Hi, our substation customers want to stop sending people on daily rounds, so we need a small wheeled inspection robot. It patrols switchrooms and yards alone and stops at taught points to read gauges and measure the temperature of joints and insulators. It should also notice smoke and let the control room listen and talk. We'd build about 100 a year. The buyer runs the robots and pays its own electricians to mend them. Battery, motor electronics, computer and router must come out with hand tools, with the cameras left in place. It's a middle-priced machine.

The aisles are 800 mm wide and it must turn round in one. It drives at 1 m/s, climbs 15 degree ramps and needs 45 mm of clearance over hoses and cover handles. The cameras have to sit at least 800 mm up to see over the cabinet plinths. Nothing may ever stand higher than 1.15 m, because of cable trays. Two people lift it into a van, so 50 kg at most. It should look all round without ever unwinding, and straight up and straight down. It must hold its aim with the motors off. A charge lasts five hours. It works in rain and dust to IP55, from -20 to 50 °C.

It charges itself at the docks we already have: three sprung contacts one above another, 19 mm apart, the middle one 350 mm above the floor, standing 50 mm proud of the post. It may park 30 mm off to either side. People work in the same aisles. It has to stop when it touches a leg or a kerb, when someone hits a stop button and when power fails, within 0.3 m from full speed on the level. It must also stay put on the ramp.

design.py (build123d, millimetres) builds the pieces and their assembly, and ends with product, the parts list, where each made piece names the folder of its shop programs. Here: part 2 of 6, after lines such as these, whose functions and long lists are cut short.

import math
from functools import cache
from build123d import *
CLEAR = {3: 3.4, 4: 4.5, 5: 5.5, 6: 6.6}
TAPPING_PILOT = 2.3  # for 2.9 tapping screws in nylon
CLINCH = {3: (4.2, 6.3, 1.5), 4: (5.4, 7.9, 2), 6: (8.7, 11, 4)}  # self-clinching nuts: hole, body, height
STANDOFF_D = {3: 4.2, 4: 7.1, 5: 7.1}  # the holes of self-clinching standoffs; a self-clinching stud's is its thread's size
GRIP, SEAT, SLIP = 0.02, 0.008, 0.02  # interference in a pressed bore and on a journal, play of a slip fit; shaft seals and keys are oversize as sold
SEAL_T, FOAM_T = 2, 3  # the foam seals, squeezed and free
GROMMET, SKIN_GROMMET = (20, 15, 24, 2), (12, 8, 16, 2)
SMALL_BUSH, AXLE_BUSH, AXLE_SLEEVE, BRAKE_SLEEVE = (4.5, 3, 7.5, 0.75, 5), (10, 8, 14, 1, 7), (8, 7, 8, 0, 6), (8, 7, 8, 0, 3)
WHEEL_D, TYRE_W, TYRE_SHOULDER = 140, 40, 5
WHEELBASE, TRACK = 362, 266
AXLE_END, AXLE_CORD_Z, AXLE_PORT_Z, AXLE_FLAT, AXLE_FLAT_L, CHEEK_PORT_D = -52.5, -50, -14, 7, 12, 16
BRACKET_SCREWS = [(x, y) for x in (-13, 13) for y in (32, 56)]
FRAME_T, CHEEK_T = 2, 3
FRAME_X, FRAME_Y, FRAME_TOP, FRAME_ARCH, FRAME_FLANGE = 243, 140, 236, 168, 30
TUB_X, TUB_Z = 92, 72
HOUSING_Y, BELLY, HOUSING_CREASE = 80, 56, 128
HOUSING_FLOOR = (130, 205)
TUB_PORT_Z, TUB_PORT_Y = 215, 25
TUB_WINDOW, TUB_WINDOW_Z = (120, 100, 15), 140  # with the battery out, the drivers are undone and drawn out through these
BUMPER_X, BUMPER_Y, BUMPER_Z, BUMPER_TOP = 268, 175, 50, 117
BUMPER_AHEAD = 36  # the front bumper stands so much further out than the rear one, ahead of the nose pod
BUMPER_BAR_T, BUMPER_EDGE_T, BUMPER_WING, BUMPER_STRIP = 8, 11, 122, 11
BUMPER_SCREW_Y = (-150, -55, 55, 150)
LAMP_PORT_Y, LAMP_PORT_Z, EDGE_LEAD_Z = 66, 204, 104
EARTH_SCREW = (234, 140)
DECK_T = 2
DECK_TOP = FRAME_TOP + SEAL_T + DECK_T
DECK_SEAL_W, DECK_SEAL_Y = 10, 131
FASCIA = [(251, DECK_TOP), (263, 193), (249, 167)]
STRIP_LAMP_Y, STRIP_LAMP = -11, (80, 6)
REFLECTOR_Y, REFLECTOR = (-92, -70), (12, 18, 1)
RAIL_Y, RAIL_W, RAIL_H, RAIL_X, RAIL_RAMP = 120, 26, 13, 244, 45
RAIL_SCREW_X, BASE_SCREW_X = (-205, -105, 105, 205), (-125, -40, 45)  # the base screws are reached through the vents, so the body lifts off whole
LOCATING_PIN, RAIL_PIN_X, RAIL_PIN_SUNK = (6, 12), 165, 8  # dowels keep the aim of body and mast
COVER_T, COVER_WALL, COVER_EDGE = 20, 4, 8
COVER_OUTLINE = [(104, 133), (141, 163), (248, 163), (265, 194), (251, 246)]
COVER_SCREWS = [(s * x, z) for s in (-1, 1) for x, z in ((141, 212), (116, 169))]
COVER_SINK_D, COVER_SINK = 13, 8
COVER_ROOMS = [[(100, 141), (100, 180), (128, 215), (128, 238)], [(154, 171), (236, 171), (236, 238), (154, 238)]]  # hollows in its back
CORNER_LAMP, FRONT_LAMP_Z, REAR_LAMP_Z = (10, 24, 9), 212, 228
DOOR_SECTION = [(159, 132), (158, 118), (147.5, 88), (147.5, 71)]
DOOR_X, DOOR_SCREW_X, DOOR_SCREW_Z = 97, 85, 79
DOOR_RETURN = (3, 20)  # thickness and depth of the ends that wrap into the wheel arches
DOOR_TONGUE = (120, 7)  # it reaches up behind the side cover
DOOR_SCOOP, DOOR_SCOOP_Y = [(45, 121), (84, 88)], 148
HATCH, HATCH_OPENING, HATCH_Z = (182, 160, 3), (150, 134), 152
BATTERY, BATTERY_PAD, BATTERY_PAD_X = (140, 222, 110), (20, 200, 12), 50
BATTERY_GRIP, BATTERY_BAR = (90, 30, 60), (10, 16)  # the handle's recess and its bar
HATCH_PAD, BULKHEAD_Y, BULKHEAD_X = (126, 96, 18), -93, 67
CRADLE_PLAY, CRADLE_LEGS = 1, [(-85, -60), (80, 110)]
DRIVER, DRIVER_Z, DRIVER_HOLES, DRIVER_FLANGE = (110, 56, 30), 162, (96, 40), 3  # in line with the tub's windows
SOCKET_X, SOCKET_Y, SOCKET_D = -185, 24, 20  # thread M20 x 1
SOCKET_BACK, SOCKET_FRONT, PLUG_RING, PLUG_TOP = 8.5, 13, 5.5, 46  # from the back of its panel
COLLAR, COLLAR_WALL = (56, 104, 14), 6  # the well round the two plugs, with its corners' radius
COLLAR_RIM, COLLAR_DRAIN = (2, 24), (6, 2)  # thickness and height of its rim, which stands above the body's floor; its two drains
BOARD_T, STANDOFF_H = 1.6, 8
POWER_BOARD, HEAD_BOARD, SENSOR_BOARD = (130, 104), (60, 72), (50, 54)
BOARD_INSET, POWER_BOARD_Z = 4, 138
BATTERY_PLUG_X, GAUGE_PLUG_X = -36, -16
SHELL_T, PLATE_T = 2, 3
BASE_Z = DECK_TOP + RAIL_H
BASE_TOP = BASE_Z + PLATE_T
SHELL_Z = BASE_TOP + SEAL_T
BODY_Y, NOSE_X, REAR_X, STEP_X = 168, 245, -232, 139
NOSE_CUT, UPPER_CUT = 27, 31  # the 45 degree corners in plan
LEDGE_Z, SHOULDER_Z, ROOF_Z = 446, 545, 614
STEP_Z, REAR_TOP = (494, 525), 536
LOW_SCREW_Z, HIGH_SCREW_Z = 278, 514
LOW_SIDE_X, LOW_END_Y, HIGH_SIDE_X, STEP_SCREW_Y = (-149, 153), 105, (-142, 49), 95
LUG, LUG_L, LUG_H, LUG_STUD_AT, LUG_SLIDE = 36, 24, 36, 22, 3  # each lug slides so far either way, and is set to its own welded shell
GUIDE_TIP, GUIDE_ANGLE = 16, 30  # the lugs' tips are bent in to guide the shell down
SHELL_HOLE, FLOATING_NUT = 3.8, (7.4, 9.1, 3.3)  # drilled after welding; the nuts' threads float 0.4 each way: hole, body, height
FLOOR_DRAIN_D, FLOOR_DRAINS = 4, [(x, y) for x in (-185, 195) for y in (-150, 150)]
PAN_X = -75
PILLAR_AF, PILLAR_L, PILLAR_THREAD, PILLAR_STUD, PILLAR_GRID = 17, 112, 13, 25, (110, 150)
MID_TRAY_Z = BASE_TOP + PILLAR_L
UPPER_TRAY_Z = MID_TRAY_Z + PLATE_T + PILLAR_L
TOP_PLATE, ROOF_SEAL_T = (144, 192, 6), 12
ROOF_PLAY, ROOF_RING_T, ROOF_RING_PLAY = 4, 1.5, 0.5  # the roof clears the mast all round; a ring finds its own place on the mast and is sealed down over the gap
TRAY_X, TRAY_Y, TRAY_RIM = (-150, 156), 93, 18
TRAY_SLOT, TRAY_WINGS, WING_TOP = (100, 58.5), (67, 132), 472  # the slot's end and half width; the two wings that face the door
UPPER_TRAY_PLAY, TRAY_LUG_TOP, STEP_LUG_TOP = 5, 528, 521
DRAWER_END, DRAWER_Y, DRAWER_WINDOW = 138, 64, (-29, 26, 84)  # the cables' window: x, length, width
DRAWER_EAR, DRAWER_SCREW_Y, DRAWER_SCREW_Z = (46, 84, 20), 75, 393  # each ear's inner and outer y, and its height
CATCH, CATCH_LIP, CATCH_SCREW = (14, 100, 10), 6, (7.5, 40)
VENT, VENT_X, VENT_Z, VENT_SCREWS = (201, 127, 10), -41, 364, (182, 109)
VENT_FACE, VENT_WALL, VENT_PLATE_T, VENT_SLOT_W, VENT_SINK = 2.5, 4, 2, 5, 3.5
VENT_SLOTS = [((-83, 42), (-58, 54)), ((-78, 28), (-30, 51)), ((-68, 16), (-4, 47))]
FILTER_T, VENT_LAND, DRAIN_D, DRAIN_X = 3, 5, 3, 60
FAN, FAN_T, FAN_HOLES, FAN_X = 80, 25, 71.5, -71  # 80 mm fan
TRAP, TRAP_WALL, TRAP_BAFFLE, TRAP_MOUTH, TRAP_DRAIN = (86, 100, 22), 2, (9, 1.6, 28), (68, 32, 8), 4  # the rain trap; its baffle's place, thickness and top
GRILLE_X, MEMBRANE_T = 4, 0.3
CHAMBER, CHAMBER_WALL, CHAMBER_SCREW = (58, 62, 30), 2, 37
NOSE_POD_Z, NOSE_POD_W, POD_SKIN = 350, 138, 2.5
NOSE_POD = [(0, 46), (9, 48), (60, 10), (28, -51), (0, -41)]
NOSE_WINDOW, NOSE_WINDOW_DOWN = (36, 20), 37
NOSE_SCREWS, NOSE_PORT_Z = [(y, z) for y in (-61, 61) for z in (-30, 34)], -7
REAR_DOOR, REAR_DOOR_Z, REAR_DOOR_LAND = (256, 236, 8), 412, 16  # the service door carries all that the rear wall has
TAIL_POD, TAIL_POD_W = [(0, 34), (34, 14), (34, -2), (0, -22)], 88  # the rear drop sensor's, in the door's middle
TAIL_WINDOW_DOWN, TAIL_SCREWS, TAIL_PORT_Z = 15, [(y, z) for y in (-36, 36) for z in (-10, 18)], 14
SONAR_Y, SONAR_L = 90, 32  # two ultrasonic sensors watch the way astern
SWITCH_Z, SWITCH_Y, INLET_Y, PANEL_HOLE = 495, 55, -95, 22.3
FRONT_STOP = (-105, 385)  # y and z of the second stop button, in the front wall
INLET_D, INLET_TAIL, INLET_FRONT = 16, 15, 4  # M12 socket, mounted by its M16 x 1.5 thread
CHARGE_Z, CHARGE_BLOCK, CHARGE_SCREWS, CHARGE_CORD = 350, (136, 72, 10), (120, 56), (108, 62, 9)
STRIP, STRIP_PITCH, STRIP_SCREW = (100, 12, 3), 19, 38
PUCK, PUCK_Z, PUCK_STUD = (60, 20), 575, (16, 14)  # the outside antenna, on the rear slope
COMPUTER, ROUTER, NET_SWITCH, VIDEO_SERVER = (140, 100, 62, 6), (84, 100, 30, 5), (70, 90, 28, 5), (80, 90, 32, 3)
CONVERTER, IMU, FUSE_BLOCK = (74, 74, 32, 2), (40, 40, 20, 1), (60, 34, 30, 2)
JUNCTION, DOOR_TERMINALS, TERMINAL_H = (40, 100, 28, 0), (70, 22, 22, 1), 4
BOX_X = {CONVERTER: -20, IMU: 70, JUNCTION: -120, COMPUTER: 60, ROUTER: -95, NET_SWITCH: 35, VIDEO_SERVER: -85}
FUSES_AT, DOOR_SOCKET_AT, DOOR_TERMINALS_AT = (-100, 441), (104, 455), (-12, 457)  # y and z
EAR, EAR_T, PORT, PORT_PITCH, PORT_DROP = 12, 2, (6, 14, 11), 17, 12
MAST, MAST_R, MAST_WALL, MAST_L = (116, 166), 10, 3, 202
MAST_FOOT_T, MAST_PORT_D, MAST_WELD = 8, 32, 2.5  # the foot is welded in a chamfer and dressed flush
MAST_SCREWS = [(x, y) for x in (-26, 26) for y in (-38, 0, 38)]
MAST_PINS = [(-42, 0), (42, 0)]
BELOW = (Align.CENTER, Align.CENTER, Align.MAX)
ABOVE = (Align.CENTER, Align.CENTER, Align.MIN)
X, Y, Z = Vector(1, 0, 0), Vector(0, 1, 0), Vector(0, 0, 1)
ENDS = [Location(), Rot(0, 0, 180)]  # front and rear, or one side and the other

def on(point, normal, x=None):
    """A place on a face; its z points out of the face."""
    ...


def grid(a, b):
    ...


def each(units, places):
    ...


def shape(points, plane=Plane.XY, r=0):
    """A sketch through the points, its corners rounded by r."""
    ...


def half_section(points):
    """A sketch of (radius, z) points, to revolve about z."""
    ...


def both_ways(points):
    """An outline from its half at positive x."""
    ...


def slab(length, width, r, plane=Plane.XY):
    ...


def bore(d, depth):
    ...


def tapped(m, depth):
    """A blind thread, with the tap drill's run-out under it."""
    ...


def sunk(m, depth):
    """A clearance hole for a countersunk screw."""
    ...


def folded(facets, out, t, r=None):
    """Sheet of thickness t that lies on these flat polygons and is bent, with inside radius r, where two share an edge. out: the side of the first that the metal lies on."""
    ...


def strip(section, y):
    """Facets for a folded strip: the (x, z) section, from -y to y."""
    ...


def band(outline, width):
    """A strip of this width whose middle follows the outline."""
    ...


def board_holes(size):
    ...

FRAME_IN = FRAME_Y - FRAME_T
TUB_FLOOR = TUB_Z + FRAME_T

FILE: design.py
BATTERY_Z = TUB_FLOOR + BATTERY_PAD[2]
BATTERY_TOP = BATTERY_Z + BATTERY[2]
HOUSING_SECTION = [(FRAME_X, FRAME_TOP), (FRAME_X, HOUSING_CREASE), (HOUSING_FLOOR[1], BELLY), (HOUSING_FLOOR[0], BELLY), (TUB_X, TUB_Z + 6)]
TUB_PORTS = each(ENDS, [on((TUB_X, y, TUB_PORT_Z), X) for y in (-TUB_PORT_Y, TUB_PORT_Y)])
BATTERY_AT = Pos(0, BULKHEAD_Y + BATTERY[1] / 2, BATTERY_Z)
OUTLET = (BATTERY_PLUG_X, BATTERY[1] / 2 - 9, BATTERY[2])
HATCH_AT, HATCH_BACK = on((0, -FRAME_Y, HATCH_Z), -Y, X), FRAME_Y + SEAL_T
HATCH_FACE, HATCH_RELIEF = HATCH_BACK + HATCH[2], DOOR_SECTION[-1][0] + 0.3 - FRAME_Y
HATCH_HOLES = [(x * DOOR_SCREW_X, z * (HATCH_Z - DOOR_SCREW_Z)) for x, z in ((-1, -1), (1, -1), (0, -1), (-1, 0), (1, 0), (-1, 1), (0, 1), (1, 1))]  # the first two: the lower cover's screws
DRIVER_AT = on((FRAME_X - FRAME_T, 0, DRIVER_Z), -X, Y)
DRIVER_STUDS = [DRIVER_AT * Pos(x, y, -FRAME_T) for x, y in grid(*DRIVER_HOLES)]
BUMPER_SCREWS = [Pos(BUMPER_X - BUMPER_BAR_T / 2, y, BUMPER_TOP) for y in BUMPER_SCREW_Y]
BUMPERS = [Pos(BUMPER_AHEAD, 0, 0), ENDS[1]]
SIDE_COVER_SCREWS = [on((x, -FRAME_Y - COVER_T + COVER_SINK, z), -Y) for x, z in COVER_SCREWS]
DOOR_SCREWS = [on((x, -DOOR_SECTION[-1][0], DOOR_SCREW_Z), -Y) for x in (-DOOR_SCREW_X, DOOR_SCREW_X)]
SOCKETS = [Pos(SOCKET_X, y, DECK_TOP - DECK_T) for y in (-SOCKET_Y, SOCKET_Y)]
BULKHEAD_AT = on((0, BULKHEAD_Y, POWER_BOARD_Z), -Y, X)
POWER_BOARD_AT = BULKHEAD_AT * Pos(0, 0, STANDOFF_H)
BAR_PORT = on((-BUMPER_BAR_T / 2, 0, EDGE_LEAD_Z + CHEEK_T - BUMPER_TOP), -X)


def between(a, b, z):
    """The x at height z on the line from a to b."""
    return a[0] + (b[0] - a[0]) * (z - a[1]) / (b[1] - a[1])


LEAD_PORTS = [on((between(*HOUSING_SECTION[1:3], EDGE_LEAD_Z), 0, EDGE_LEAD_Z), (HOUSING_CREASE - BELLY, 0, HOUSING_FLOOR[1] - FRAME_X)),
              *[on((FRAME_X, y, LAMP_PORT_Z), X) for y in (-LAMP_PORT_Y, LAMP_PORT_Y)]]


def make_tub():
    top, flange = FRAME_TOP - FRAME_T, FRAME_Y - FRAME_FLANGE - 0.2
    wall = lambda x: [(x, -FRAME_IN, TUB_Z), (x, FRAME_IN, TUB_Z), (x, FRAME_IN, top - 3), (x, FRAME_IN - 3, top), (x, flange, top), (x, flange, FRAME_TOP),
                      (x, -flange, FRAME_TOP), (x, -flange, top), (x, 3 - FRAME_IN, top), (x, -FRAME_IN, top - 3)]
    with BuildPart() as tub:
        add(folded([*strip([(-TUB_X, TUB_Z), (TUB_X, TUB_Z)], FRAME_IN), wall(TUB_X), wall(-TUB_X)], Z, FRAME_T))
        with Locations(*TUB_PORTS):
            bore(GROMMET[0], FRAME_T)
        extrude(slab(*TUB_WINDOW, Plane((0, 0, TUB_WINDOW_Z), x_dir=Y, z_dir=X)), TUB_X, both=True, mode=Mode.SUBTRACT)
    return tub.part


def make_frame_side():
    x = FRAME_X - FRAME_T
    outline = both_ways([(TUB_X, TUB_Z), (TUB_X, 125), (137, FRAME_ARCH), (x, FRAME_ARCH), (x, FRAME_TOP)])
    flange = [(x, -FRAME_Y, FRAME_TOP), (-x, -FRAME_Y, FRAME_TOP), (-x, FRAME_FLANGE - FRAME_Y, FRAME_TOP), (x, FRAME_FLANGE - FRAME_Y, FRAME_TOP)]
    with BuildPart() as side:
        add(folded([[(a, -FRAME_Y, z) for a, z in outline], flange], Y, FRAME_T))
        with Locations(*[on((a, -FRAME_Y, z), -Y) for a, z in COVER_SCREWS]):
            bore(CLINCH[4][0], FRAME_T)
        with Locations(*[HATCH_AT * Pos(hole) for hole in HATCH_HOLES]):
            bore(STANDOFF_D[3], FRAME_T)
        with Locations(*[(a, -RAIL_Y, FRAME_TOP) for a in RAIL_SCREW_X]):
            bore(STANDOFF_D[4], FRAME_T)
        extrude(slab(*HATCH_OPENING, 4, Plane(HATCH_AT)), -FRAME_T, mode=Mode.SUBTRACT)  # battery on the left, fuses on the right
    return side.part


def make_side_hatch():
    with BuildPart() as hatch:
        extrude(slab(*HATCH[:2], 6), HATCH[2])
        with Locations(*[(x, y, HATCH[2]) for x, y in HATCH_HOLES[:2]]):
            bore(CLEAR[3], HATCH[2])
        with Locations(*[(x, y, HATCH[2]) for x, y in HATCH_HOLES[2:]]):
            sunk(3, HATCH[2])
    return hatch.part


def make_hatch_seal():
    with BuildPart() as seal:
        extrude(slab(*HATCH[:2], 6), -FOAM_T)
        extrude(slab(*HATCH_OPENING, 4), -FOAM_T, mode=Mode.SUBTRACT)
        with Locations(*HATCH_HOLES):
            bore(STANDOFF_D[3] + 0.8, FOAM_T)
    return seal.part


def make_hatch_pad():
    """A frame round the battery's handle; it presses the battery against the cradle's bulkhead."""
    with BuildPart() as pad:
        extrude(slab(*HATCH_PAD[:2], 6), -HATCH_PAD[2])
        extrude(slab(BATTERY_GRIP[0] + 2, BATTERY_GRIP[2] + 2, 6), -HATCH_PAD[2], mode=Mode.SUBTRACT)
    return pad.part


def make_axle_housing():
    front = both_ways([(HOUSING_Y, HOUSING_CREASE), (HOUSING_Y, FRAME_ARCH), (FRAME_Y, FRAME_ARCH), (FRAME_Y, FRAME_TOP)])
    with BuildPart() as housing:
        add(folded([[(FRAME_X, y, z) for y, z in front], *strip(HOUSING_SECTION[1:], HOUSING_Y)], -X, FRAME_T))
        with Locations(*[at * Pos(0, 0, FRAME_T) for at in DRIVER_STUDS]):
            bore(4, FRAME_T)
        with Locations(*LEAD_PORTS):
            bore(SKIN_GROMMET[0], FRAME_T)  # leads of the safety edge and the lamps
    return housing.part


def make_housing_cheek():
    """Built in the x-y plane: y is the height."""
    with BuildPart() as cheek:
        with BuildSketch() as outline:
            add(shape([(FRAME_X, FRAME_TOP + FRAME_T), *HOUSING_SECTION[1:], (0, FRAME_TOP + FRAME_T)]))
            offset(amount=-FRAME_T, kind=Kind.INTERSECTION)
            with Locations((TUB_X, 0)):
                Rectangle(FRAME_X, 2 * FRAME_TOP, align=(Align.MIN, Align.CENTER), mode=Mode.INTERSECT)
            fillet(outline.vertices().filter_by(lambda v: v.Y < FRAME_ARCH and v.X > TUB_X + 1), 2 * FRAME_T)
            with Locations((WHEELBASE / 2, WHEEL_D / 2)):
                Circle(CHEEK_PORT_D / 2, mode=Mode.SUBTRACT)  # the wheel's leads
                with Locations(*BRACKET_SCREWS):
                    Circle(CLINCH[6][0] / 2, mode=Mode.SUBTRACT)
        extrude(amount=CHEEK_T)
        with Locations((*EARTH_SCREW, CHEEK_T)):
            bore(3, CHEEK_T)
    return cheek.part


def bumper_plate(ahead):
    root, strip_x = between(*HOUSING_SECTION[1:3], BUMPER_TOP), BUMPER_X + ahead - BUMPER_STRIP
    half = [(BUMPER_WING - 12, root), (BUMPER_WING + 4, strip_x), (BUMPER_Y, strip_x), (BUMPER_Y, BUMPER_X + ahead)]
    with BuildPart() as plate:
        with BuildSketch(Plane.XY.offset(BUMPER_TOP - CHEEK_T)):
            add(shape([(x, y) for y, x in both_ways(half)], r=2))
            with Locations(*[(strip_x - 3, y) for y in (-103, -70, 70, 103)]):
                SlotOverall(22, 6, rotation=90, mode=Mode.SUBTRACT)
        extrude(amount=CHEEK_T)
        with Locations(*[Pos(ahead, 0, 0) * at for at in BUMPER_SCREWS]):
            bore(CLEAR[4], CHEEK_T)
    return plate.part


def make_front_bumper_plate():
    return bumper_plate(BUMPER_AHEAD)


def make_rear_bumper_plate():
    return bumper_plate(0)


def make_bumper_bar():
    """Its top lies on z = 0."""
    with BuildPart() as bar:
        Box(BUMPER_BAR_T, 2 * BUMPER_Y, BUMPER_TOP - CHEEK_T - BUMPER_Z, align=BELOW)
        with Locations(*[(0, y, 0) for y in BUMPER_SCREW_Y]):
            tapped(4, 9)
        with Locations(BAR_PORT):
            bore(SMALL_BUSH[0], BUMPER_BAR_T)
    return bar.part


def make_safety_edge():
    height = BUMPER_TOP - BUMPER_Z
    with BuildPart() as edge:
        with BuildSketch(Plane.XZ) as section:
            Rectangle(BUMPER_EDGE_T, height, align=(Align.MIN, Align.CENTER))
            fillet(section.vertices().group_by(Axis.X)[-1], 7)
        extrude(amount=BUMPER_Y, both=True)
    return edge.part


def make_deck():
    with BuildPart() as deck:
        facets = [*strip([(-FASCIA[0][0], DECK_TOP), FASCIA[0]], FRAME_Y - 0.2), *strip(FASCIA, FRAME_Y - 0.2), *strip([(-x, z) for x, z in FASCIA], FRAME_Y - 0.2)]
        add(folded(facets, -Z, DECK_T))
        with Locations(*[(x, y, DECK_TOP) for x in RAIL_SCREW_X for y in (-RAIL_Y, RAIL_Y)]):
            bore(CLEAR[4], DECK_T)
        with Locations(*[at * Pos(0, 0, DECK_T) for at in SOCKETS]):
            bore(SOCKET_D + 0.2, DECK_T)
        with Locations(STRIP_LAMP_AT):
            bore(4, DECK_T)
    return deck.part


def make_deck_seal():
    """Under the deck, it follows the upper edges of the tub and of both axle housings."""
    a, b, c = TUB_X - FRAME_T / 2, HOUSING_Y - CHEEK_T / 2, FRAME_X - FRAME_T / 2
    with BuildPart() as seal:
        extrude(band(shape(both_ways([(a, -DECK_SEAL_Y), (a, -b), (c, -b), (c, b), (a, b), (a, DECK_SEAL_Y)])), DECK_SEAL_W), FOAM_T, dir=-Z)
        with Locations((-a, 0, 0), (a, 0, 0)):
            Box(DECK_SEAL_W, 2 * b, FOAM_T, align=BELOW)
    return seal.part


def collar_plan(grow, plane=Plane.XY):
    length, width, r = COLLAR
    return slab(length + 2 * grow, width + 2 * grow, r + grow, plane)


def make_collar_seal():
    with BuildPart() as seal:
        extrude(collar_plan(COLLAR_WALL), FOAM_T)
        extrude(collar_plan(COLLAR_RIM[0]), FOAM_T, mode=Mode.SUBTRACT)
    return seal.part


def make_plug_collar():
    """A well round the two plugs: its rim keeps the floor's water out, and it drains onto the deck"""
    with BuildPart() as collar:
        extrude(collar_plan(COLLAR_WALL), RAIL_H - SEAL_T)
        extrude(collar_plan(COLLAR_RIM[0]), COLLAR_RIM[1])
        extrude(collar_plan(0), COLLAR_RIM[1], mode=Mode.SUBTRACT)
        Box(2 * COLLAR[0], *COLLAR_DRAIN, align=ABOVE, mode=Mode.SUBTRACT)
    return collar.part


FASCIA_DOWN = Vector(FASCIA[2][0] - FASCIA[1][0], 0, FASCIA[2][1] - FASCIA[1][1]).normalized()
STRIP_LAMP_AT, *REFLECTORS = [on(Vector(FASCIA[1][0], y, FASCIA[1][1]) + FASCIA_DOWN * down, FASCIA_DOWN.cross(Y), Y) for y, down in ((STRIP_LAMP_Y, 10), *[(y, 13) for y in REFLECTOR_Y])]


def make_strip_lamp():
    with BuildPart() as lamp:
        extrude(slab(*STRIP_LAMP, 2.5), 3)
    return lamp.part


def make_reflector():
    with BuildPart() as reflector:
        extrude(slab(*REFLECTOR[:2], 1), REFLECTOR[2])
    return reflector.part


def make_rail():
    run = RAIL_H * math.tan(math.radians(RAIL_RAMP))
    with BuildPart() as rail:
        extrude(shape(both_ways([(RAIL_X, 0), (RAIL_X - run, RAIL_H)]), Plane.XZ), RAIL_W / 2, both=True)
        with Locations(*[(x, 0, RAIL_H) for x in RAIL_SCREW_X]):
            sunk(4, RAIL_H)
        with Locations(*[(x, 0, RAIL_H) for x in BASE_SCREW_X]):
            bore(6, RAIL_H)
        with Locations((RAIL_PIN_X, 0, RAIL_H)):
            bore(LOCATING_PIN[0] - GRIP, RAIL_PIN_SUNK)
    return rail.part


def corner_lamp_at(end, side):
    """On the sloping edge of a side cover, at the floor of its notch; end: 1 front, -1 rear; side: 1 left, -1 right."""
    low, high = COVER_OUTLINE[3:]
    z = FRONT_LAMP_Z if end > 0 else REAR_LAMP_Z
    up = Vector(end * (high[0] - low[0]), 0, high[1] - low[1]).normalized()
    proud = 0 if end > 0 else 2
    return on((end * (between(low, high, z) - CORNER_LAMP[0] / 2 + proud), side * (FRAME_Y + COVER_T - CORNER_LAMP[2] - 1), z), Y * side, up.cross(Y * side))


def side_cover(side):
    """Built lying on its back: y is the height, z points away from the frame."""
    outline = both_ways(COVER_OUTLINE)
    flat = side_cover_at(side).inverse()
    with BuildPart() as cover:
        extrude(shape(outline, r=COVER_EDGE + 1), COVER_T, dir=Z)
        fillet(cover.edges().group_by(Axis.Z)[-1], COVER_EDGE)
        for room in (both_ways(COVER_ROOMS[0]), COVER_ROOMS[1], [(-x, z) for x, z in COVER_ROOMS[1]]):
            extrude(shape(room, r=6.5), COVER_T - COVER_WALL, dir=Z, mode=Mode.SUBTRACT)
        with Locations((0, HATCH_Z, 0)):  # it bridges the hatch and the lower cover's tongue
            Box(HATCH[0] + 4, HATCH[1], HATCH_RELIEF, align=ABOVE, mode=Mode.SUBTRACT)
        with Locations(*[(x, z, COVER_T) for x, z in COVER_SCREWS]):
            bore(COVER_SINK_D, COVER_SINK)
            bore(CLEAR[4], COVER_T)
        for end in (1, -1):  # a notch for each lamp, and a hole for its leads
            at = flat * corner_lamp_at(end, side)
            out = math.copysign(1, at.x_axis.direction.X * at.position.X)
            extrude(slab(CORNER_LAMP[0] + 8.2, CORNER_LAMP[1] + 0.2, 3.5, Plane(at * Pos(4 * out, 0, 0))), COVER_T, mode=Mode.SUBTRACT)
            with Locations(at * Pos(-2 * out, 0, 0)):
                bore(3.5, COVER_T)
    return cover.part


def side_cover_at(side):
    return on((0, side * FRAME_Y, 0), Y * side, X * -side)


def make_right_cover():
    return side_cover(-1)


def make_left_cover():
    return side_cover(1)


def make_corner_lamp():
    with BuildPart() as lamp:
        extrude(slab(*CORNER_LAMP[:2], 3.5), CORNER_LAMP[2])
        fillet(lamp.edges().group_by(Axis.Z)[-1], 3)
    return lamp.part


def make_lower_cover():
    top, bottom = DOOR_SECTION[0][1], DOOR_SECTION[-1][1]
    flare = [(DOOR_X, bottom), (DOOR_X, 106), (DOOR_X - 3, DOOR_SECTION[1][1]), (COVER_OUTLINE[0][0] - 1, top)]
    with BuildPart() as cover:
        extrude(shape([(-HATCH_FACE, top), *[(-y, z) for y, z in DOOR_SECTION], (-HATCH_FACE, bottom)], Plane.YZ), DOOR_X + 10, both=True)
        extrude(shape(both_ways(flare), Plane.XZ), 2 * FRAME_Y, dir=-Y, mode=Mode.INTERSECT)
        (x1, z1), (x0, z0) = DOOR_SCOOP
        scoop = [shape(both_ways([(x0 - k, z0 + k), (x1 - k, z1 - k)]), Plane.XZ.offset(y)) for k, y in ((0, DOOR_SECTION[0][0] + 1), (3, DOOR_SCOOP_Y))]
        loft(scoop, mode=Mode.SUBTRACT)
        with Locations((0, -HATCH_FACE, top)):
            Box(DOOR_TONGUE[0], DOOR_SECTION[-1][0] - HATCH_FACE, DOOR_TONGUE[1], align=(Align.CENTER, Align.MAX, Align.MIN))
        with Locations(*[(s * (DOOR_X - DOOR_RETURN[0] / 2), -HATCH_FACE, bottom) for s in (-1, 1)]):
            Box(*DOOR_RETURN, flare[1][1] - bottom, align=(Align.CENTER, Align.MIN, Align.MIN))
        with Locations(*DOOR_SCREWS):
            bore(CLEAR[3], 10)
    return cover.part


def make_battery():
    with BuildPart() as battery:
        Box(*BATTERY, align=ABOVE)
        fillet(battery.edges(), 5)
        with Locations(OUTLET):  # XT60, at the end that the hatch shows
            Box(18, 8, 16, align=ABOVE)
        with Locations((GAUGE_PLUG_X, *OUTLET[1:])):  # the keyed socket of its CAN gauge
            Box(10, 8, 16, align=ABOVE)
        with Locations((0, BATTERY[1] / 2, BATTERY[2] / 2)):  # the handle that draws it out
            Box(*BATTERY_GRIP, align=(Align.CENTER, Align.MAX, Align.CENTER), mode=Mode.SUBTRACT)
            Box(BATTERY_GRIP[0], *BATTERY_BAR, align=(Align.CENTER, Align.MAX, Align.CENTER))
    return battery.part


def make_battery_pad():
    with BuildPart() as pad:
        extrude(slab(*BATTERY_PAD[:2], 4), BATTERY_PAD[2])
    return pad.part


def make_battery_cradle():
    """A roof over the battery on four legs, and the bulkhead that carries the power board."""
    x, top = BATTERY[0] / 2 + CRADLE_PLAY, BATTERY_TOP + CRADLE_PLAY
    half = [(BULKHEAD_X, BULKHEAD_Y), (BULKHEAD_X, CRADLE_LEGS[0][0] - 4), *[(x, y) for leg in CRADLE_LEGS for y in leg]]
    half[4:4] = [(BULKHEAD_X, CRADLE_LEGS[0][1] + 4), (BULKHEAD_X, CRADLE_LEGS[1][0] - 4)]
    legs = [[(s * x, a, top), (s * x, b, top), (s * x, b, TUB_FLOOR), (s * x, a, TUB_FLOOR)] for s in (-1, 1) for a, b in CRADLE_LEGS]
    bulkhead = [(a, BULKHEAD_Y, z) for a, z in both_ways([(BULKHEAD_X, TUB_FLOOR), (BULKHEAD_X, top)])]
    with BuildPart() as cradle:
        add(folded([[(a, b, top) for a, b in both_ways(half)], *legs, bulkhead], Z, FRAME_T))
        with Locations(*[BULKHEAD_AT * Pos(a, b, FRAME_T) for a, b in board_holes(POWER_BOARD)]):
            bore(STANDOFF_D[3], FRAME_T)
        extrude(slab(POWER_BOARD[0] - 36, POWER_BOARD[1] - 26, 10, Plane(BULKHEAD_AT)), FRAME_T, mode=Mode.SUBTRACT)
        extrude(slab(BATTERY[0] - 36, BATTERY[1] - 70, 10, Plane((0, (BULKHEAD_Y + CRADLE_LEGS[1][1]) / 2, top))), FRAME_T, mode=Mode.SUBTRACT)
    return cradle.part


def make_motor_driver():
    length, width, height = DRIVER
    with BuildPart() as driver:
        Box(length, width, height, align=ABOVE)
        with Locations((0, 0, height)):
            with GridLocations(22, 1, 4, 1):  # plug-in terminal blocks
                Box(18, 14, 8, align=ABOVE)
        with Locations(*[(x, y, DRIVER_FLANGE) for x, y in grid(*DRIVER_HOLES)]):
            Box(length - DRIVER_HOLES[0], width - DRIVER_HOLES[1], height, align=ABOVE, mode=Mode.SUBTRACT)
            bore(CLEAR[4], DRIVER_FLANGE)
    return driver.part


def make_panel_socket():
    """Its flange and gasket lie against the panel's back, on z = 0."""
    r, b = SOCKET_D / 2, 8.5
    with BuildPart() as body:
        revolve(half_section([(0, -SOCKET_BACK), (b, -SOCKET_BACK), (b, -2.5), (12, -2.5), (12, 0), (r, 0), (r, SOCKET_FRONT), (b, SOCKET_FRONT), (b, 1), (0, 1)]), Axis.Z)
    return body.part


def make_cable_plug():
    r = SOCKET_D / 2
    with BuildPart() as plug:
        revolve(half_section([(0, 1), (8.35, 1), (8.35, SOCKET_FRONT), (r, SOCKET_FRONT), (r, PLUG_RING), (11.75, PLUG_RING), (11.75, 14.6), (10.5, 14.6), (10.5, 33), (6, 39), (6, PLUG_TOP), (0, PLUG_TOP)]), Axis.Z)
    return plug.part


# ---------------------------------------------------------------- body
# The shell's outer planes on the left side, each as a normal and a point; the right side is their mirror image.
SKIN = {
    "side": (Y, (0, BODY_Y, 0)),
    "shoulder": (Y + Z, (0, BODY_Y, SHOULDER_Z)),
    "nose corner": (X + Y, (NOSE_X - NOSE_CUT, BODY_Y, 0)),
    "upper corner": (X + Y, (STEP_X - UPPER_CUT, BODY_Y, 0)),
    "rear corner": (Y - X, (REAR_X + UPPER_CUT, BODY_Y, 0)),
    "front": (X, (NOSE_X, 0, 0)),
    "nose": (X + Z, (NOSE_X - NOSE_CUT, 0, LEDGE_Z)),
    "ledge": (Z, (0, 0, LEDGE_Z)),
    "slope": (X + Z, (STEP_X, 0, STEP_Z[0])),
    "step": (X, (STEP_X, 0, 0)),
    "brow": (X + Z, (STEP_X, 0, STEP_Z[1])),
    "roof": (Z, (0, 0, ROOF_Z)),
    "rear slope": (Z - X, (REAR_X, 0, REAR_TOP)),
    "rear": (-X, (REAR_X, 0, 0)),
    "hem": (Z, (0, 0, SHELL_Z + SHELL_T)),
    "under shoulder": (Y + Z, (0, BODY_Y, SHOULDER_Z - 0.6)),
    "on ledge": (Z, (0, 0, LEDGE_Z + SHELL_T)),
}
PILLARS = [(PAN_X + x, y) for x, y in grid(*PILLAR_GRID)]
MID_TRAY_TOP, UPPER_TRAY_TOP = MID_TRAY_Z + PLATE_T, UPPER_TRAY_Z + PLATE_T
LUGS = ([on((x, s * (BODY_Y - SHELL_T), BASE_TOP), Z, Y * -s) for s in (-1, 1) for x in LOW_SIDE_X]
        + [on((x, y, BASE_TOP), Z, X * s) for x, s in ((NOSE_X - SHELL_T, -1), (REAR_X + SHELL_T, 1)) for y in (-LOW_END_Y, LOW_END_Y)])
TRAY_LUGS = [on((x, s * (BODY_Y - SHELL_T), UPPER_TRAY_TOP), Z, Y * -s) for s in (-1, 1) for x in HIGH_SIDE_X]
STEP_LUGS = [on((STEP_X - SHELL_T, y, UPPER_TRAY_TOP), Z, -X) for y in (-STEP_SCREW_Y, STEP_SCREW_Y)]
LOW_SCREWS = [at * on((-SHELL_T, 0, LOW_SCREW_Z - BASE_TOP), -X) for at in LUGS]
HIGH_SCREWS = [at * on((-SHELL_T, 0, HIGH_SCREW_Z - UPPER_TRAY_TOP), -X) for at in TRAY_LUGS + STEP_LUGS]
LUG_SEATS = each(LUGS + TRAY_LUGS + STEP_LUGS, [Pos(LUG_STUD_AT, 0, 0)])
GUIDE_IN, GUIDE_UP = [GUIDE_TIP * f(math.radians(GUIDE_ANGLE)) for f in (math.sin, math.cos)]
PUCK_AT = on((REAR_X + PUCK_Z - REAR_TOP, 0, PUCK_Z), Z - X, -Y)
BASE_SCREWS = [Pos(x, y, BASE_TOP) for x in BASE_SCREW_X for y in (-RAIL_Y, RAIL_Y)]
NOSE_POD_AT = Pos(NOSE_X, 0, NOSE_POD_Z)
NOSE_PORT = NOSE_POD_AT * on((0, 0, NOSE_PORT_Z), X)
REAR_DOOR_AT = on((REAR_X - SEAL_T, 0, REAR_DOOR_Z), -X, -Y)  # its back
REAR_OPENING = (REAR_DOOR[0] - 2 * REAR_DOOR_LAND, REAR_DOOR[1] - 2 * REAR_DOOR_LAND, REAR_DOOR[2])
REAR_DOOR_HOLES = [(x * (REAR_DOOR[0] - REAR_DOOR_LAND) / 2, y * (REAR_DOOR[1] - REAR_DOOR_LAND) / 2) for x in (-1, 0, 1) for y in (-1, 0, 1) if x or y]
DOOR_FACE_X = REAR_X - SEAL_T - SHELL_T
TAIL_POD_AT = Pos(DOOR_FACE_X, 0, REAR_DOOR_Z) * ENDS[1]
TAIL_PORT = TAIL_POD_AT * on((0, 0, TAIL_PORT_Z), X)
DRAWER_SCREWS = [on((TRAY_X[0] - PLATE_T, s * DRAWER_SCREW_Y, DRAWER_SCREW_Z), -X) for s in (-1, 1)]
CATCH_AT = Pos(DRAWER_END, 0, MID_TRAY_TOP)
CATCH_HOLES = [on((CATCH_SCREW[0], s * CATCH_SCREW[1], 0), -Z) for s in (-1, 1)]
DOOR_SOCKET = on((TRAY_X[0] + PLATE_T, *DOOR_SOCKET_AT), -X)
BOX_AT = {**{box: Pos(BOX_X[box], 0, BASE_TOP) for box in (CONVERTER, IMU, JUNCTION)},
          **{box: Pos(BOX_X[box], 0, MID_TRAY_TOP + PLATE_T) for box in (COMPUTER, ROUTER)},
          **{box: on((BOX_X[box], 0, MID_TRAY_TOP), -Z, X) for box in (NET_SWITCH, VIDEO_SERVER)},
          FUSE_BLOCK: on((TRAY_X[0], *FUSES_AT), -X, -Y), DOOR_TERMINALS: on((REAR_X - SEAL_T, *DOOR_TERMINALS_AT), X, -Y)}
FLOOR_BOXES, DRAWER_BOXES = (CONVERTER, IMU, JUNCTION), (COMPUTER, ROUTER, NET_SWITCH, VIDEO_SERVER)

def window_at(section, down):
    """On the face of a sensor pod that looks down, so far from its outer edge."""
    (x0, z0), (x1, z1) = section[2:4]
    way = Vector(x1 - x0, 0, z1 - z0).normalized()
    return on(Vector(x0, 0, z0) + way * down, way.cross(Y), Y)


NOSE_WINDOW_AT, TAIL_WINDOW_AT = window_at(NOSE_POD, NOSE_WINDOW_DOWN), window_at(TAIL_POD, TAIL_WINDOW_DOWN)
POD_WINDOWS, DROP_SENSOR_AT = [NOSE_POD_AT * NOSE_WINDOW_AT, TAIL_POD_AT * TAIL_WINDOW_AT], on((0, 0, -12), -Z, X)


def wall_at(side, x, z, depth=0):
    """On a side wall, y up, z pointing out; side: 1 left, -1 right."""
    return on((x, side * (BODY_Y - depth), z), Y * side, X * -side)


def rear_at(y, z):
    """On the face of the rear door."""
    return on((DOOR_FACE_X, y, z), -X, -Y)


def meet(names, side=1):
    """Where three planes meet, on the inside of the sheet."""
    (a, p), (b, q), (c, s) = [(n := SKIN[name][0].normalized(), n.dot(Vector(SKIN[name][1])) - SHELL_T) for name in names]
    point = (b.cross(c) * p + c.cross(a) * q + a.cross(b) * s) / a.dot(b.cross(c))
    return point.X, side * point.Y, point.Z


def facet(name, neighbours, side):
    """A face of the shell, by the planes that lie round it."""
    return [meet((name, a, b), side) for a, b in zip(neighbours, neighbours[1:] + neighbours[:1])]


def cross_facet(name, neighbours):
    """A face that runs across the shell, by the planes that lie round its left half."""
    left = [meet((name, a, b)) for a, b in zip(neighbours, neighbours[1:])]
    return left + [(x, -y, z) for x, y, z in reversed(left)]


def side_panel(side):
    facets = [
        facet("side", ["hem", "nose corner", "ledge", "upper corner", "shoulder", "rear corner"], side),
        facet("shoulder", ["side", "upper corner", "brow", "roof", "rear slope", "rear corner"], side),
        facet("nose corner", ["side", "hem", "front", "nose"], side),
        facet("upper corner", ["side", "on ledge", "slope", "step", "brow", "shoulder"], side),
        facet("rear corner", ["side", "hem", "rear", "rear slope", "shoulder"], side),
    ]
    facets[0].insert(3, meet(("side", "on ledge", "upper corner"), side))  # the ledge's edge runs in under the upper corner
    facets[3][-2] = meet(("upper corner", "brow", "under shoulder"), side)  # a root gap for the two corner welds
    facets[4][-2] = meet(("rear corner", "rear slope", "under shoulder"), side)
    with BuildPart() as panel:
        add(folded(facets, Y * side, SHELL_T))
        with Locations(*[wall_at(side, x, LOW_SCREW_Z) for x in LOW_SIDE_X], *[wall_at(side, x, HIGH_SCREW_Z) for x in HIGH_SIDE_X]):
            bore(SHELL_HOLE, SHELL_T)
        with Locations(*[wall_at(side, VENT_X + x, VENT_Z + z) for x, z in grid(*VENT_SCREWS)]):
            bore(STANDOFF_D[5], SHELL_T)
        extrude(wall_at(side, VENT_X, VENT_Z) * vent_room(VENT_LAND), SHELL_T, dir=Y * -side, mode=Mode.SUBTRACT)  # a hand reaches the plugs here
    return panel.part


def make_right_panel():
    return side_panel(-1)


def make_left_panel():
    return side_panel(1)


def make_nose_panel():
    corner, foot = meet(("ledge", "side", "upper corner")), meet(("on ledge", "slope", "upper corner"))
    half = [meet(("ledge", "nose", "side")), (corner[0] + 3, *corner[1:]), (corner[0] + 3, corner[1] - 3, corner[2]), (*foot[:2], corner[2])]
    ledge = half + [(x, -y, z) for x, y, z in reversed(half)]
    with BuildPart() as panel:
        add(folded([cross_facet("front", ["hem", "nose corner", "nose"]), cross_facet("nose", ["front", "nose corner", "ledge"]), ledge], X, SHELL_T))
        with Locations(*LOW_SCREWS[4:6]):
            bore(SHELL_HOLE, SHELL_T)
        with Locations(FRONT_STOP_AT):
            bore(PANEL_HOLE, SHELL_T)
        with Locations(*[NOSE_POD_AT * on((0, y, z), X) for y, z in NOSE_SCREWS]):
            bore(CLEAR[3], SHELL_T)
        with Locations(NOSE_PORT):
            bore(SKIN_GROMMET[0], SHELL_T)
    return panel.part


def make_brow_panel():
    with BuildPart() as panel:
        add(folded([cross_facet("brow", ["step", "upper corner", "shoulder", "roof"]), cross_facet("step", ["brow", "upper corner", "slope"]),
                    cross_facet("slope", ["step", "upper corner", "on ledge"])], Z, SHELL_T))
        with Locations(*HIGH_SCREWS[4:]):
            bore(SHELL_HOLE, SHELL_T)
    return panel.part


def make_roof_panel():
    with BuildPart() as panel:
        add(folded([cross_facet("rear", ["hem", "rear corner", "rear slope"]), cross_facet("rear slope", ["rear", "rear corner", "shoulder", "roof"]),
                    cross_facet("roof", ["rear slope", "shoulder", "brow"])], -X, SHELL_T))
        extrude(mast_plan(ROOF_PLAY, Plane((PAN_X, 0, ROOF_Z))), -SHELL_T, mode=Mode.SUBTRACT)
        with Locations(*LOW_SCREWS[6:]):
            bore(SHELL_HOLE, SHELL_T)
        with Locations(PUCK_AT):
            bore(PUCK_STUD[0] + 0.2, SHELL_T)
        wall = REAR_DOOR_AT * Pos(0, 0, -SEAL_T)
        extrude(slab(*REAR_OPENING, Plane(wall)), -SHELL_T, mode=Mode.SUBTRACT)
        with Locations(*[wall * Pos(hole) for hole in REAR_DOOR_HOLES]):
            bore(STANDOFF_D[4], SHELL_T)
    return panel.part


def mast_plan(grow, plane=Plane.XY):
    return slab(MAST[0] + 2 * grow, MAST[1] + 2 * grow, MAST_R + grow, plane)


def make_roof_ring():
    with BuildPart() as ring_plate:
        extrude(slab(*TOP_PLATE[:2], 15), ROOF_RING_T)
        extrude(mast_plan(ROOF_RING_PLAY), ROOF_RING_T, mode=Mode.SUBTRACT)
    return ring_plate.part


STOP_AT, MAIN_SWITCH_AT, RELEASE_AT, INLET_AT = [rear_at(y, SWITCH_Z) for y in (0, -SWITCH_Y, SWITCH_Y, INLET_Y)]
FRONT_STOP_AT = on((NOSE_X, *FRONT_STOP), X, Y)
SONARS, CHARGE_AT = [rear_at(s * SONAR_Y, CHARGE_Z) for s in (-1, 1)], rear_at(0, CHARGE_Z)


def make_rear_door():
    with BuildPart() as door:
        extrude(slab(*REAR_DOOR, Plane(REAR_DOOR_AT)), SHELL_T)
        with Locations(*[REAR_DOOR_AT * Pos(x, y, SHELL_T) for x, y in REAR_DOOR_HOLES]):
            bore(CLEAR[4], SHELL_T)
        with Locations(STOP_AT, MAIN_SWITCH_AT, RELEASE_AT, *SONARS):
            bore(PANEL_HOLE, SHELL_T)
        with Locations(INLET_AT):
            bore(INLET_D + 0.2, SHELL_T)
        extrude(slab(STRIP[0], 3 * STRIP_PITCH - 3, 5, Plane(CHARGE_AT)), -SHELL_T, mode=Mode.SUBTRACT)
        with Locations(*[CHARGE_AT * Pos(hole) for hole in grid(*CHARGE_SCREWS)]):
            bore(CLINCH[4][0], SHELL_T)
        with Locations(*[TAIL_POD_AT * on((0, y, z), X) for y, z in TAIL_SCREWS]):
            bore(CLEAR[3], SHELL_T)
        with Locations(TAIL_PORT):
            bore(SKIN_GROMMET[0], SHELL_T)
        with Locations(*box_seats(DOOR_TERMINALS)):
            bore(4, SHELL_T)
    return door.part


def make_door_seal():
    with BuildPart() as seal:
        extrude(slab(*REAR_DOOR), -FOAM_T)
        extrude(slab(*REAR_OPENING), -FOAM_T, mode=Mode.SUBTRACT)
        with Locations(*REAR_DOOR_HOLES):
            bore(STANDOFF_D[4] + 0.9, FOAM_T)
    return seal.part


def body_plan(grow):
    half = [(NOSE_X, BODY_Y - NOSE_CUT), (NOSE_X - NOSE_CUT, BODY_Y), (REAR_X + UPPER_CUT, BODY_Y), (REAR_X, BODY_Y - UPPER_CUT)]
    with BuildSketch() as plan:
        add(shape(half + [(x, -y) for x, y in reversed(half)]))
        offset(amount=grow, kind=Kind.INTERSECTION)
    return plan.sketch


def box_holes(box):
    return grid(box[0] - 16, box[1] + EAR)


def box_seats(*boxes):
    """Where their studs come out of the sheet."""
    return [BOX_AT[box] * Pos(hole) for box in boxes for hole in box_holes(box)]


def stud_holes(m, seats, z):
    """In a plate whose underside lies at this height."""
    with Locations(*[Pos(0, 0, -z) * at for at in seats]):
        bore(m, PLATE_T)


def pillar_holes():
    with Locations(*[(x, y, PLATE_T) for x, y in PILLARS]):
        bore(CLEAR[6], PLATE_T)


def make_base_plate():
    with BuildPart() as plate:
        extrude(body_plan(1.5), PLATE_T, dir=Z)
        pillar_holes()
        stud_holes(4, box_seats(*FLOOR_BOXES), BASE_Z)
        stud_holes(5, LUG_SEATS[:len(LUGS)], BASE_Z)
        with Locations(*[(x, y, PLATE_T) for x in BASE_SCREW_X for y in (-RAIL_Y, RAIL_Y)]):
            bore(CLEAR[6], PLATE_T)
        extrude(collar_plan(COLLAR_RIM[0] + 0.5, Plane((SOCKET_X, 0, 0))), PLATE_T, mode=Mode.SUBTRACT)  # the two plugs stand in this
        with BuildSketch():  # a hole and a slot for the rails' dowels, and the drains
            with Locations((RAIL_PIN_X, RAIL_Y)):
                Circle(LOCATING_PIN[0] / 2 + 0.1)
            with Locations((RAIL_PIN_X, -RAIL_Y)):
                SlotCenterToCenter(2, LOCATING_PIN[0] + 0.2, rotation=90)
            with Locations(*FLOOR_DRAINS):
                Circle(FLOOR_DRAIN_D / 2)
        extrude(amount=PLATE_T, mode=Mode.SUBTRACT)
    return plate.part


def make_base_seal():
    with BuildPart() as seal:
        extrude(body_plan(1.2), FOAM_T, dir=Z)
        extrude(body_plan(-0.8 - SHELL_T), FOAM_T, dir=Z, mode=Mode.SUBTRACT)
    return seal.part


def lug(height, screw, guide=True):
    """The shell's wall lies on x = 0."""
    section = [(LUG, 0), (0, 0), (0, height), (GUIDE_IN, height + GUIDE_UP)]
    with BuildPart() as part:
        add(folded(strip(section if guide else section[:-1], LUG_L / 2), Z, PLATE_T, PLATE_T + 1))
        with Locations(on((0, 0, screw), -X)):
            bore(FLOATING_NUT[0], PLATE_T)
        with BuildSketch():
            with Locations((LUG_STUD_AT, 0)):
                SlotCenterToCenter(2 * LUG_SLIDE, CLEAR[5])
        extrude(amount=PLATE_T, mode=Mode.SUBTRACT)
    return part.part


def make_shell_lug():
    return lug(LUG_H, LOW_SCREW_Z - BASE_TOP)


def make_tray_lug():
    return lug(TRAY_LUG_TOP - UPPER_TRAY_TOP, HIGH_SCREW_Z - UPPER_TRAY_TOP)


def make_step_lug():
    return lug(STEP_LUG_TOP - UPPER_TRAY_TOP, HIGH_SCREW_Z - UPPER_TRAY_TOP, guide=False)


def make_pillar():
    with BuildPart() as pillar:
        with BuildSketch():
            RegularPolygon(PILLAR_AF / 2, 6, major_radius=False)
        extrude(amount=PILLAR_L)
        with Locations(on((0, 0, 0), -Z), Pos(0, 0, PILLAR_L)):
            tapped(6, PILLAR_THREAD)
    return pillar.part


def mirrored(half):
    """A facet on z = 0, from its left half."""
    return [(x, y, 0) for x, y in half] + [(x, -y, 0) for x, y in reversed(half)]


def make_middle_tray():
    """The drawer slides on its two arms; their rims are folded down, and a wing stands up from the rear end of each."""
    (rear, front), (slot_end, slot_y), (inner, outer), top = TRAY_X, TRAY_SLOT, TRAY_WINGS, WING_TOP - MID_TRAY_Z
    y, rim = TRAY_Y - PLATE_T, (rear + 38, front)
    half = [(front, y), (rim[0], y), (rim[0], y - 5), (rim[0] - 6, y - 5), (rear + 20, outer), (rear, outer), (rear, inner), (rear + 10, inner - 3), (rear + 14, slot_y), (slot_end, slot_y)]
    facets = [mirrored(half)]
    for s in (-1, 1):
        facets += [[(rear, s * inner, 0), (rear, s * outer, 0), (rear, s * outer, top), (rear, s * inner, top)],
                   [(rim[0], s * y, 0), (rim[1], s * y, 0), (rim[1], s * y, -TRAY_RIM), (rim[0], s * y, -TRAY_RIM)]]
    down = Pos(0, 0, -MID_TRAY_Z)
    with BuildPart() as tray:
        add(folded(facets, Z, PLATE_T, PLATE_T + 1))
        pillar_holes()
        stud_holes(4, box_seats(FUSE_BLOCK), MID_TRAY_Z)
        with Locations(*[down * at * Pos(0, 0, -PLATE_T) for at in DRAWER_SCREWS]):
            bore(CLINCH[4][0], PLATE_T)
        with Locations(down * DOOR_SOCKET * Pos(0, 0, PLATE_T)):
            bore(SOCKET_D + 0.2, PLATE_T)
        with Locations(*[down * CATCH_AT * at * Pos(0, 0, PLATE_T) for at in CATCH_HOLES]):
            bore(CLEAR[3], PLATE_T)
    return tray.part


def make_drawer():
    """Computer and router stand on it, switch and video server hang under it. Two screws in its ears let it out through the door"""
    rear, (inner, outer, height), middle = TRAY_X[0] - PLATE_T, DRAWER_EAR, DRAWER_SCREW_Z - MID_TRAY_TOP
    ear = [(inner, 0), (DRAWER_Y, 0), (DRAWER_Y, middle - height / 2), (outer, middle - height / 2), (outer, middle + height / 2), (inner, middle + height / 2)]
    floor = mirrored([(DRAWER_END, DRAWER_Y), (rear, DRAWER_Y), (rear, inner), (rear + 10, inner - 4)])
    x, length, width = DRAWER_WINDOW
    with BuildPart() as drawer:
        add(folded([floor, *[[(rear, s * y, z) for y, z in ear] for s in (-1, 1)]], Z, PLATE_T, PLATE_T + 1))
        stud_holes(4, box_seats(*DRAWER_BOXES), MID_TRAY_TOP)
        with Locations(*[Pos(0, 0, -MID_TRAY_TOP) * at for at in DRAWER_SCREWS]):
            bore(CLEAR[4], PLATE_T)
        extrude(slab(length, width, 6, Plane((x, 0, 0))), PLATE_T, mode=Mode.SUBTRACT)
    return drawer.part


def make_drawer_catch():
    """The drawer's front edge, on x = 0, runs in under its lip"""
    length, width, height = CATCH
    section = [(0.5, 0), (length, 0), (length, height), (-CATCH_LIP, height), (-CATCH_LIP, PLATE_T + 2), (-CATCH_LIP / 2, PLATE_T), (0.5, PLATE_T)]
    with BuildPart() as catch:
        extrude(shape(section, Plane.XZ), width / 2, both=True)
        with Locations(*CATCH_HOLES):
            bore(TAPPING_PILOT, height - 2)
    return catch.part


def make_upper_tray():
    """Its six arms carry the lugs behind the shell's upper screws."""
    y, x, w, waist = BODY_Y - SHELL_T - UPPER_TRAY_PLAY, STEP_X - SHELL_T - UPPER_TRAY_PLAY, LUG_L / 2, PILLAR_GRID[1] / 2 + 15
    a, b = HIGH_SIDE_X
    half = [(a - w, y), (a + w, y), (a + w + 12, waist), (b - w - 12, waist), (b - w, y), (b + w, y), (b + w + 8, STEP_SCREW_Y + w), (x, STEP_SCREW_Y + w),
            (x, STEP_SCREW_Y - w), (x - LUG, STEP_SCREW_Y - w - 14)]
    with BuildPart() as tray:
        extrude(shape([corner[:2] for corner in mirrored(half)], r=3), PLATE_T, dir=Z)
        pillar_holes()
        stud_holes(5, LUG_SEATS[len(LUGS):], UPPER_TRAY_Z)
        for middle, length in ((PAN_X, 90), (b - w, 70)):  # cables rise to the mast through the first opening
            extrude(slab(length, 110, 15, Plane((middle, 0, 0))), PLATE_T, mode=Mode.SUBTRACT)
    return tray.part


def make_top_plate():
    length, width, t = TOP_PLATE
    with BuildPart() as plate:
        extrude(slab(length, width, 15), t)
        with Locations((0, 0, t)):
            bore(MAST_PORT_D, t)
            with Locations(*grid(*PILLAR_GRID)):
                sunk(6, t)
            with Locations(*MAST_SCREWS):
                bore(6, t)
            with Locations(*MAST_PINS):
                bore(LOCATING_PIN[0] - GRIP, t)
    return plate.part


def make_roof_seal():
    """It lies round the mast, squeezed between top plate and roof."""
    with BuildPart() as seal:
        extrude(slab(*TOP_PLATE[:2], 15), ROOF_SEAL_T)
        extrude(slab(*MAST, MAST_R), ROOF_SEAL_T, mode=Mode.SUBTRACT)
    return seal.part


def port_at(box, k):
    """The middle of its k-th keyed socket."""
    length, _, height, ports = box
    return Pos(-length / 2, PORT_PITCH * (k - (ports - 1) / 2), height - PORT_DROP)


def bought_box(box, fins=0, terminals=False):
    length, width, height, ports = box
    with BuildPart() as unit:
        Box(length, width, height, align=ABOVE)
        Box(length, width + 2 * EAR, EAR_T, align=ABOVE)
        with Locations(*[(a, b, EAR_T) for a, b in box_holes(box)]):
            bore(CLEAR[4], EAR_T)
        with Locations((0, 0, height)):
            if terminals:
                Box(length - 6, width - 6, TERMINAL_H, align=ABOVE)
            if fins:
                with GridLocations(1, width / fins, 1, fins - 1):
                    Box(length, width / fins / 2, 6, align=BELOW, mode=Mode.SUBTRACT)
        for k in range(ports):
            with Locations(port_at(box, k)):
                Box(*PORT)
    return unit.part


def vent_room(inset):
    """The hollow behind a vent cover."""
    with BuildSketch() as room:
        Rectangle(VENT[0] - 2 * (VENT_WALL + inset), VENT[1] - 2 * (VENT_WALL + inset))
        with Locations(*grid(*VENT[:2])):
            RectangleRounded(38 + 2 * inset, 37 + 2 * inset, 7, mode=Mode.SUBTRACT)
        fillet(room.vertices().filter_by(lambda v: abs(v.X) > VENT[0] / 2 - 8 or abs(v.Y) > VENT[1] / 2 - 8), 5.5)
    return room.sketch


def make_vent_cover():
    length, width, height = VENT
    with BuildPart() as cover:
        extrude(slab(length, width, 4), height)
        chamfer(cover.edges().group_by(Axis.Z)[-1], 1)
        extrude(vent_room(0), height - VENT_FACE, mode=Mode.SUBTRACT)
        with BuildSketch():
            for sx, sy in grid(2, 2):
                for (x0, y0), (x1, y1) in VENT_SLOTS:
                    SlotCenterPoint((sx * (x0 + x1) / 2, sy * (y0 + y1) / 2), (sx * x1, sy * y1), VENT_SLOT_W)
        extrude(amount=height, mode=Mode.SUBTRACT)
        with Locations(*[(x, y, height) for x, y in grid(*VENT_SCREWS)]):
            bore(11, VENT_SINK)
            bore(CLEAR[5], height)
        with Locations(*[on((x, -width / 2, DRAIN_D), -Y) for x in (-DRAIN_X, DRAIN_X)]):  # rain runs out here
            bore(DRAIN_D, VENT_WALL)
    return cover.part


def make_vent_seal():
    with BuildPart() as seal:
        extrude(slab(VENT[0] + 2, VENT[1] + 2, 5), FOAM_T)
        extrude(vent_room(VENT_LAND), FOAM_T, mode=Mode.SUBTRACT)
        with Locations(*[(x, y, FOAM_T) for x, y in grid(*VENT_SCREWS)]):
            bore(STANDOFF_D[5] + 0.9, FOAM_T)
    return seal.part


def vent_plate(screws):
    """It lies between seal and cover, and comes off with its fan. The air's opening lies behind the cover's blank middle"""
    with BuildPart() as plate:
        extrude(slab(*VENT[:2], 4), -VENT_PLATE_T)
        extrude(slab(*TRAP_MOUTH, Plane((FAN_X - VENT_X, 0, 0))), -VENT_PLATE_T, mode=Mode.SUBTRACT)
        with Locations(*grid(*VENT_SCREWS)):
            bore(STANDOFF_D[5] + 0.9, VENT_PLATE_T)
        with Locations((FAN_X - VENT_X, 0)):
            with Locations(*grid(FAN_HOLES, FAN_HOLES)):
                bore(CLEAR[4], VENT_PLATE_T)
            with Locations(*[(x, TRAP_WALL - (TRAP[1] - TRAP_DRAIN) / 2) for x in (-FAN / 4, FAN / 4)]):
                bore(TRAP_DRAIN, VENT_PLATE_T)
        with Locations((GRILLE_X - VENT_X, 0)):
            bore(8, VENT_PLATE_T)
            with PolarLocations(13, 6):
                bore(8, VENT_PLATE_T)
            with Locations(*[(0, y) for y in screws]):
                bore(CLEAR[3], VENT_PLATE_T)
    return plate.part


def make_speaker_plate():
    """On the right; its small hole is the microphone's."""
    return vent_plate([CHAMBER_SCREW])


def make_chamber_plate():
    return vent_plate([-CHAMBER_SCREW, CHAMBER_SCREW])


def make_rain_trap():
    """Its mouth lies on z = 0, y is up. Air climbs over the baffle to the fan on its back; water runs down it, and out through the plate"""
    (length, width, height), (baffle, t, top), floor = TRAP, TRAP_BAFFLE, TRAP_WALL - TRAP[1] / 2
    with BuildPart() as trap:
        extrude(slab(length, width, 3), height)
        extrude(slab(length - 2 * TRAP_WALL, width - 2 * TRAP_WALL, 1), height - TRAP_WALL, mode=Mode.SUBTRACT)
        with Locations((0, floor, baffle)):
            Box(length - TRAP_WALL, top - floor, t, align=(Align.CENTER, Align.MIN, Align.MIN))
            Box(2 * TRAP_DRAIN, TRAP_DRAIN / 2, t, align=(Align.CENTER, Align.MIN, Align.MIN), mode=Mode.SUBTRACT)
        with Locations((0, 0, height)):
            bore(FAN - 6, TRAP_WALL)
            with Locations(*grid(FAN_HOLES, FAN_HOLES)):
                Box(12, 9, height, align=BELOW)
                bore(CLEAR[4], height)
    return trap.part


def make_filter_mat():
    with BuildPart() as mat:
        extrude(vent_room(0.4), FILTER_T)
    return mat.part


def make_fan():
    """It blows toward its struts: in on the left, out on the right."""
    with BuildPart() as fan:
        extrude(slab(FAN, FAN, 4), FAN_T)
        with Locations((0, 0, FAN_T)):
            bore(FAN - 4, FAN_T)
            with Locations(*grid(FAN_HOLES, FAN_HOLES)):
                bore(4.3, FAN_T)
        Cylinder(16, FAN_T - 2, align=ABOVE)
        with PolarLocations(26, 4, 45):  # struts
            Box(28, 3, 2, align=ABOVE)
        with Locations((0, 0, FAN_T / 2)):
            with PolarLocations(25, 7):
                Box(22, 18, 1.2, rotation=(40, 0, 0))
    return fan.part
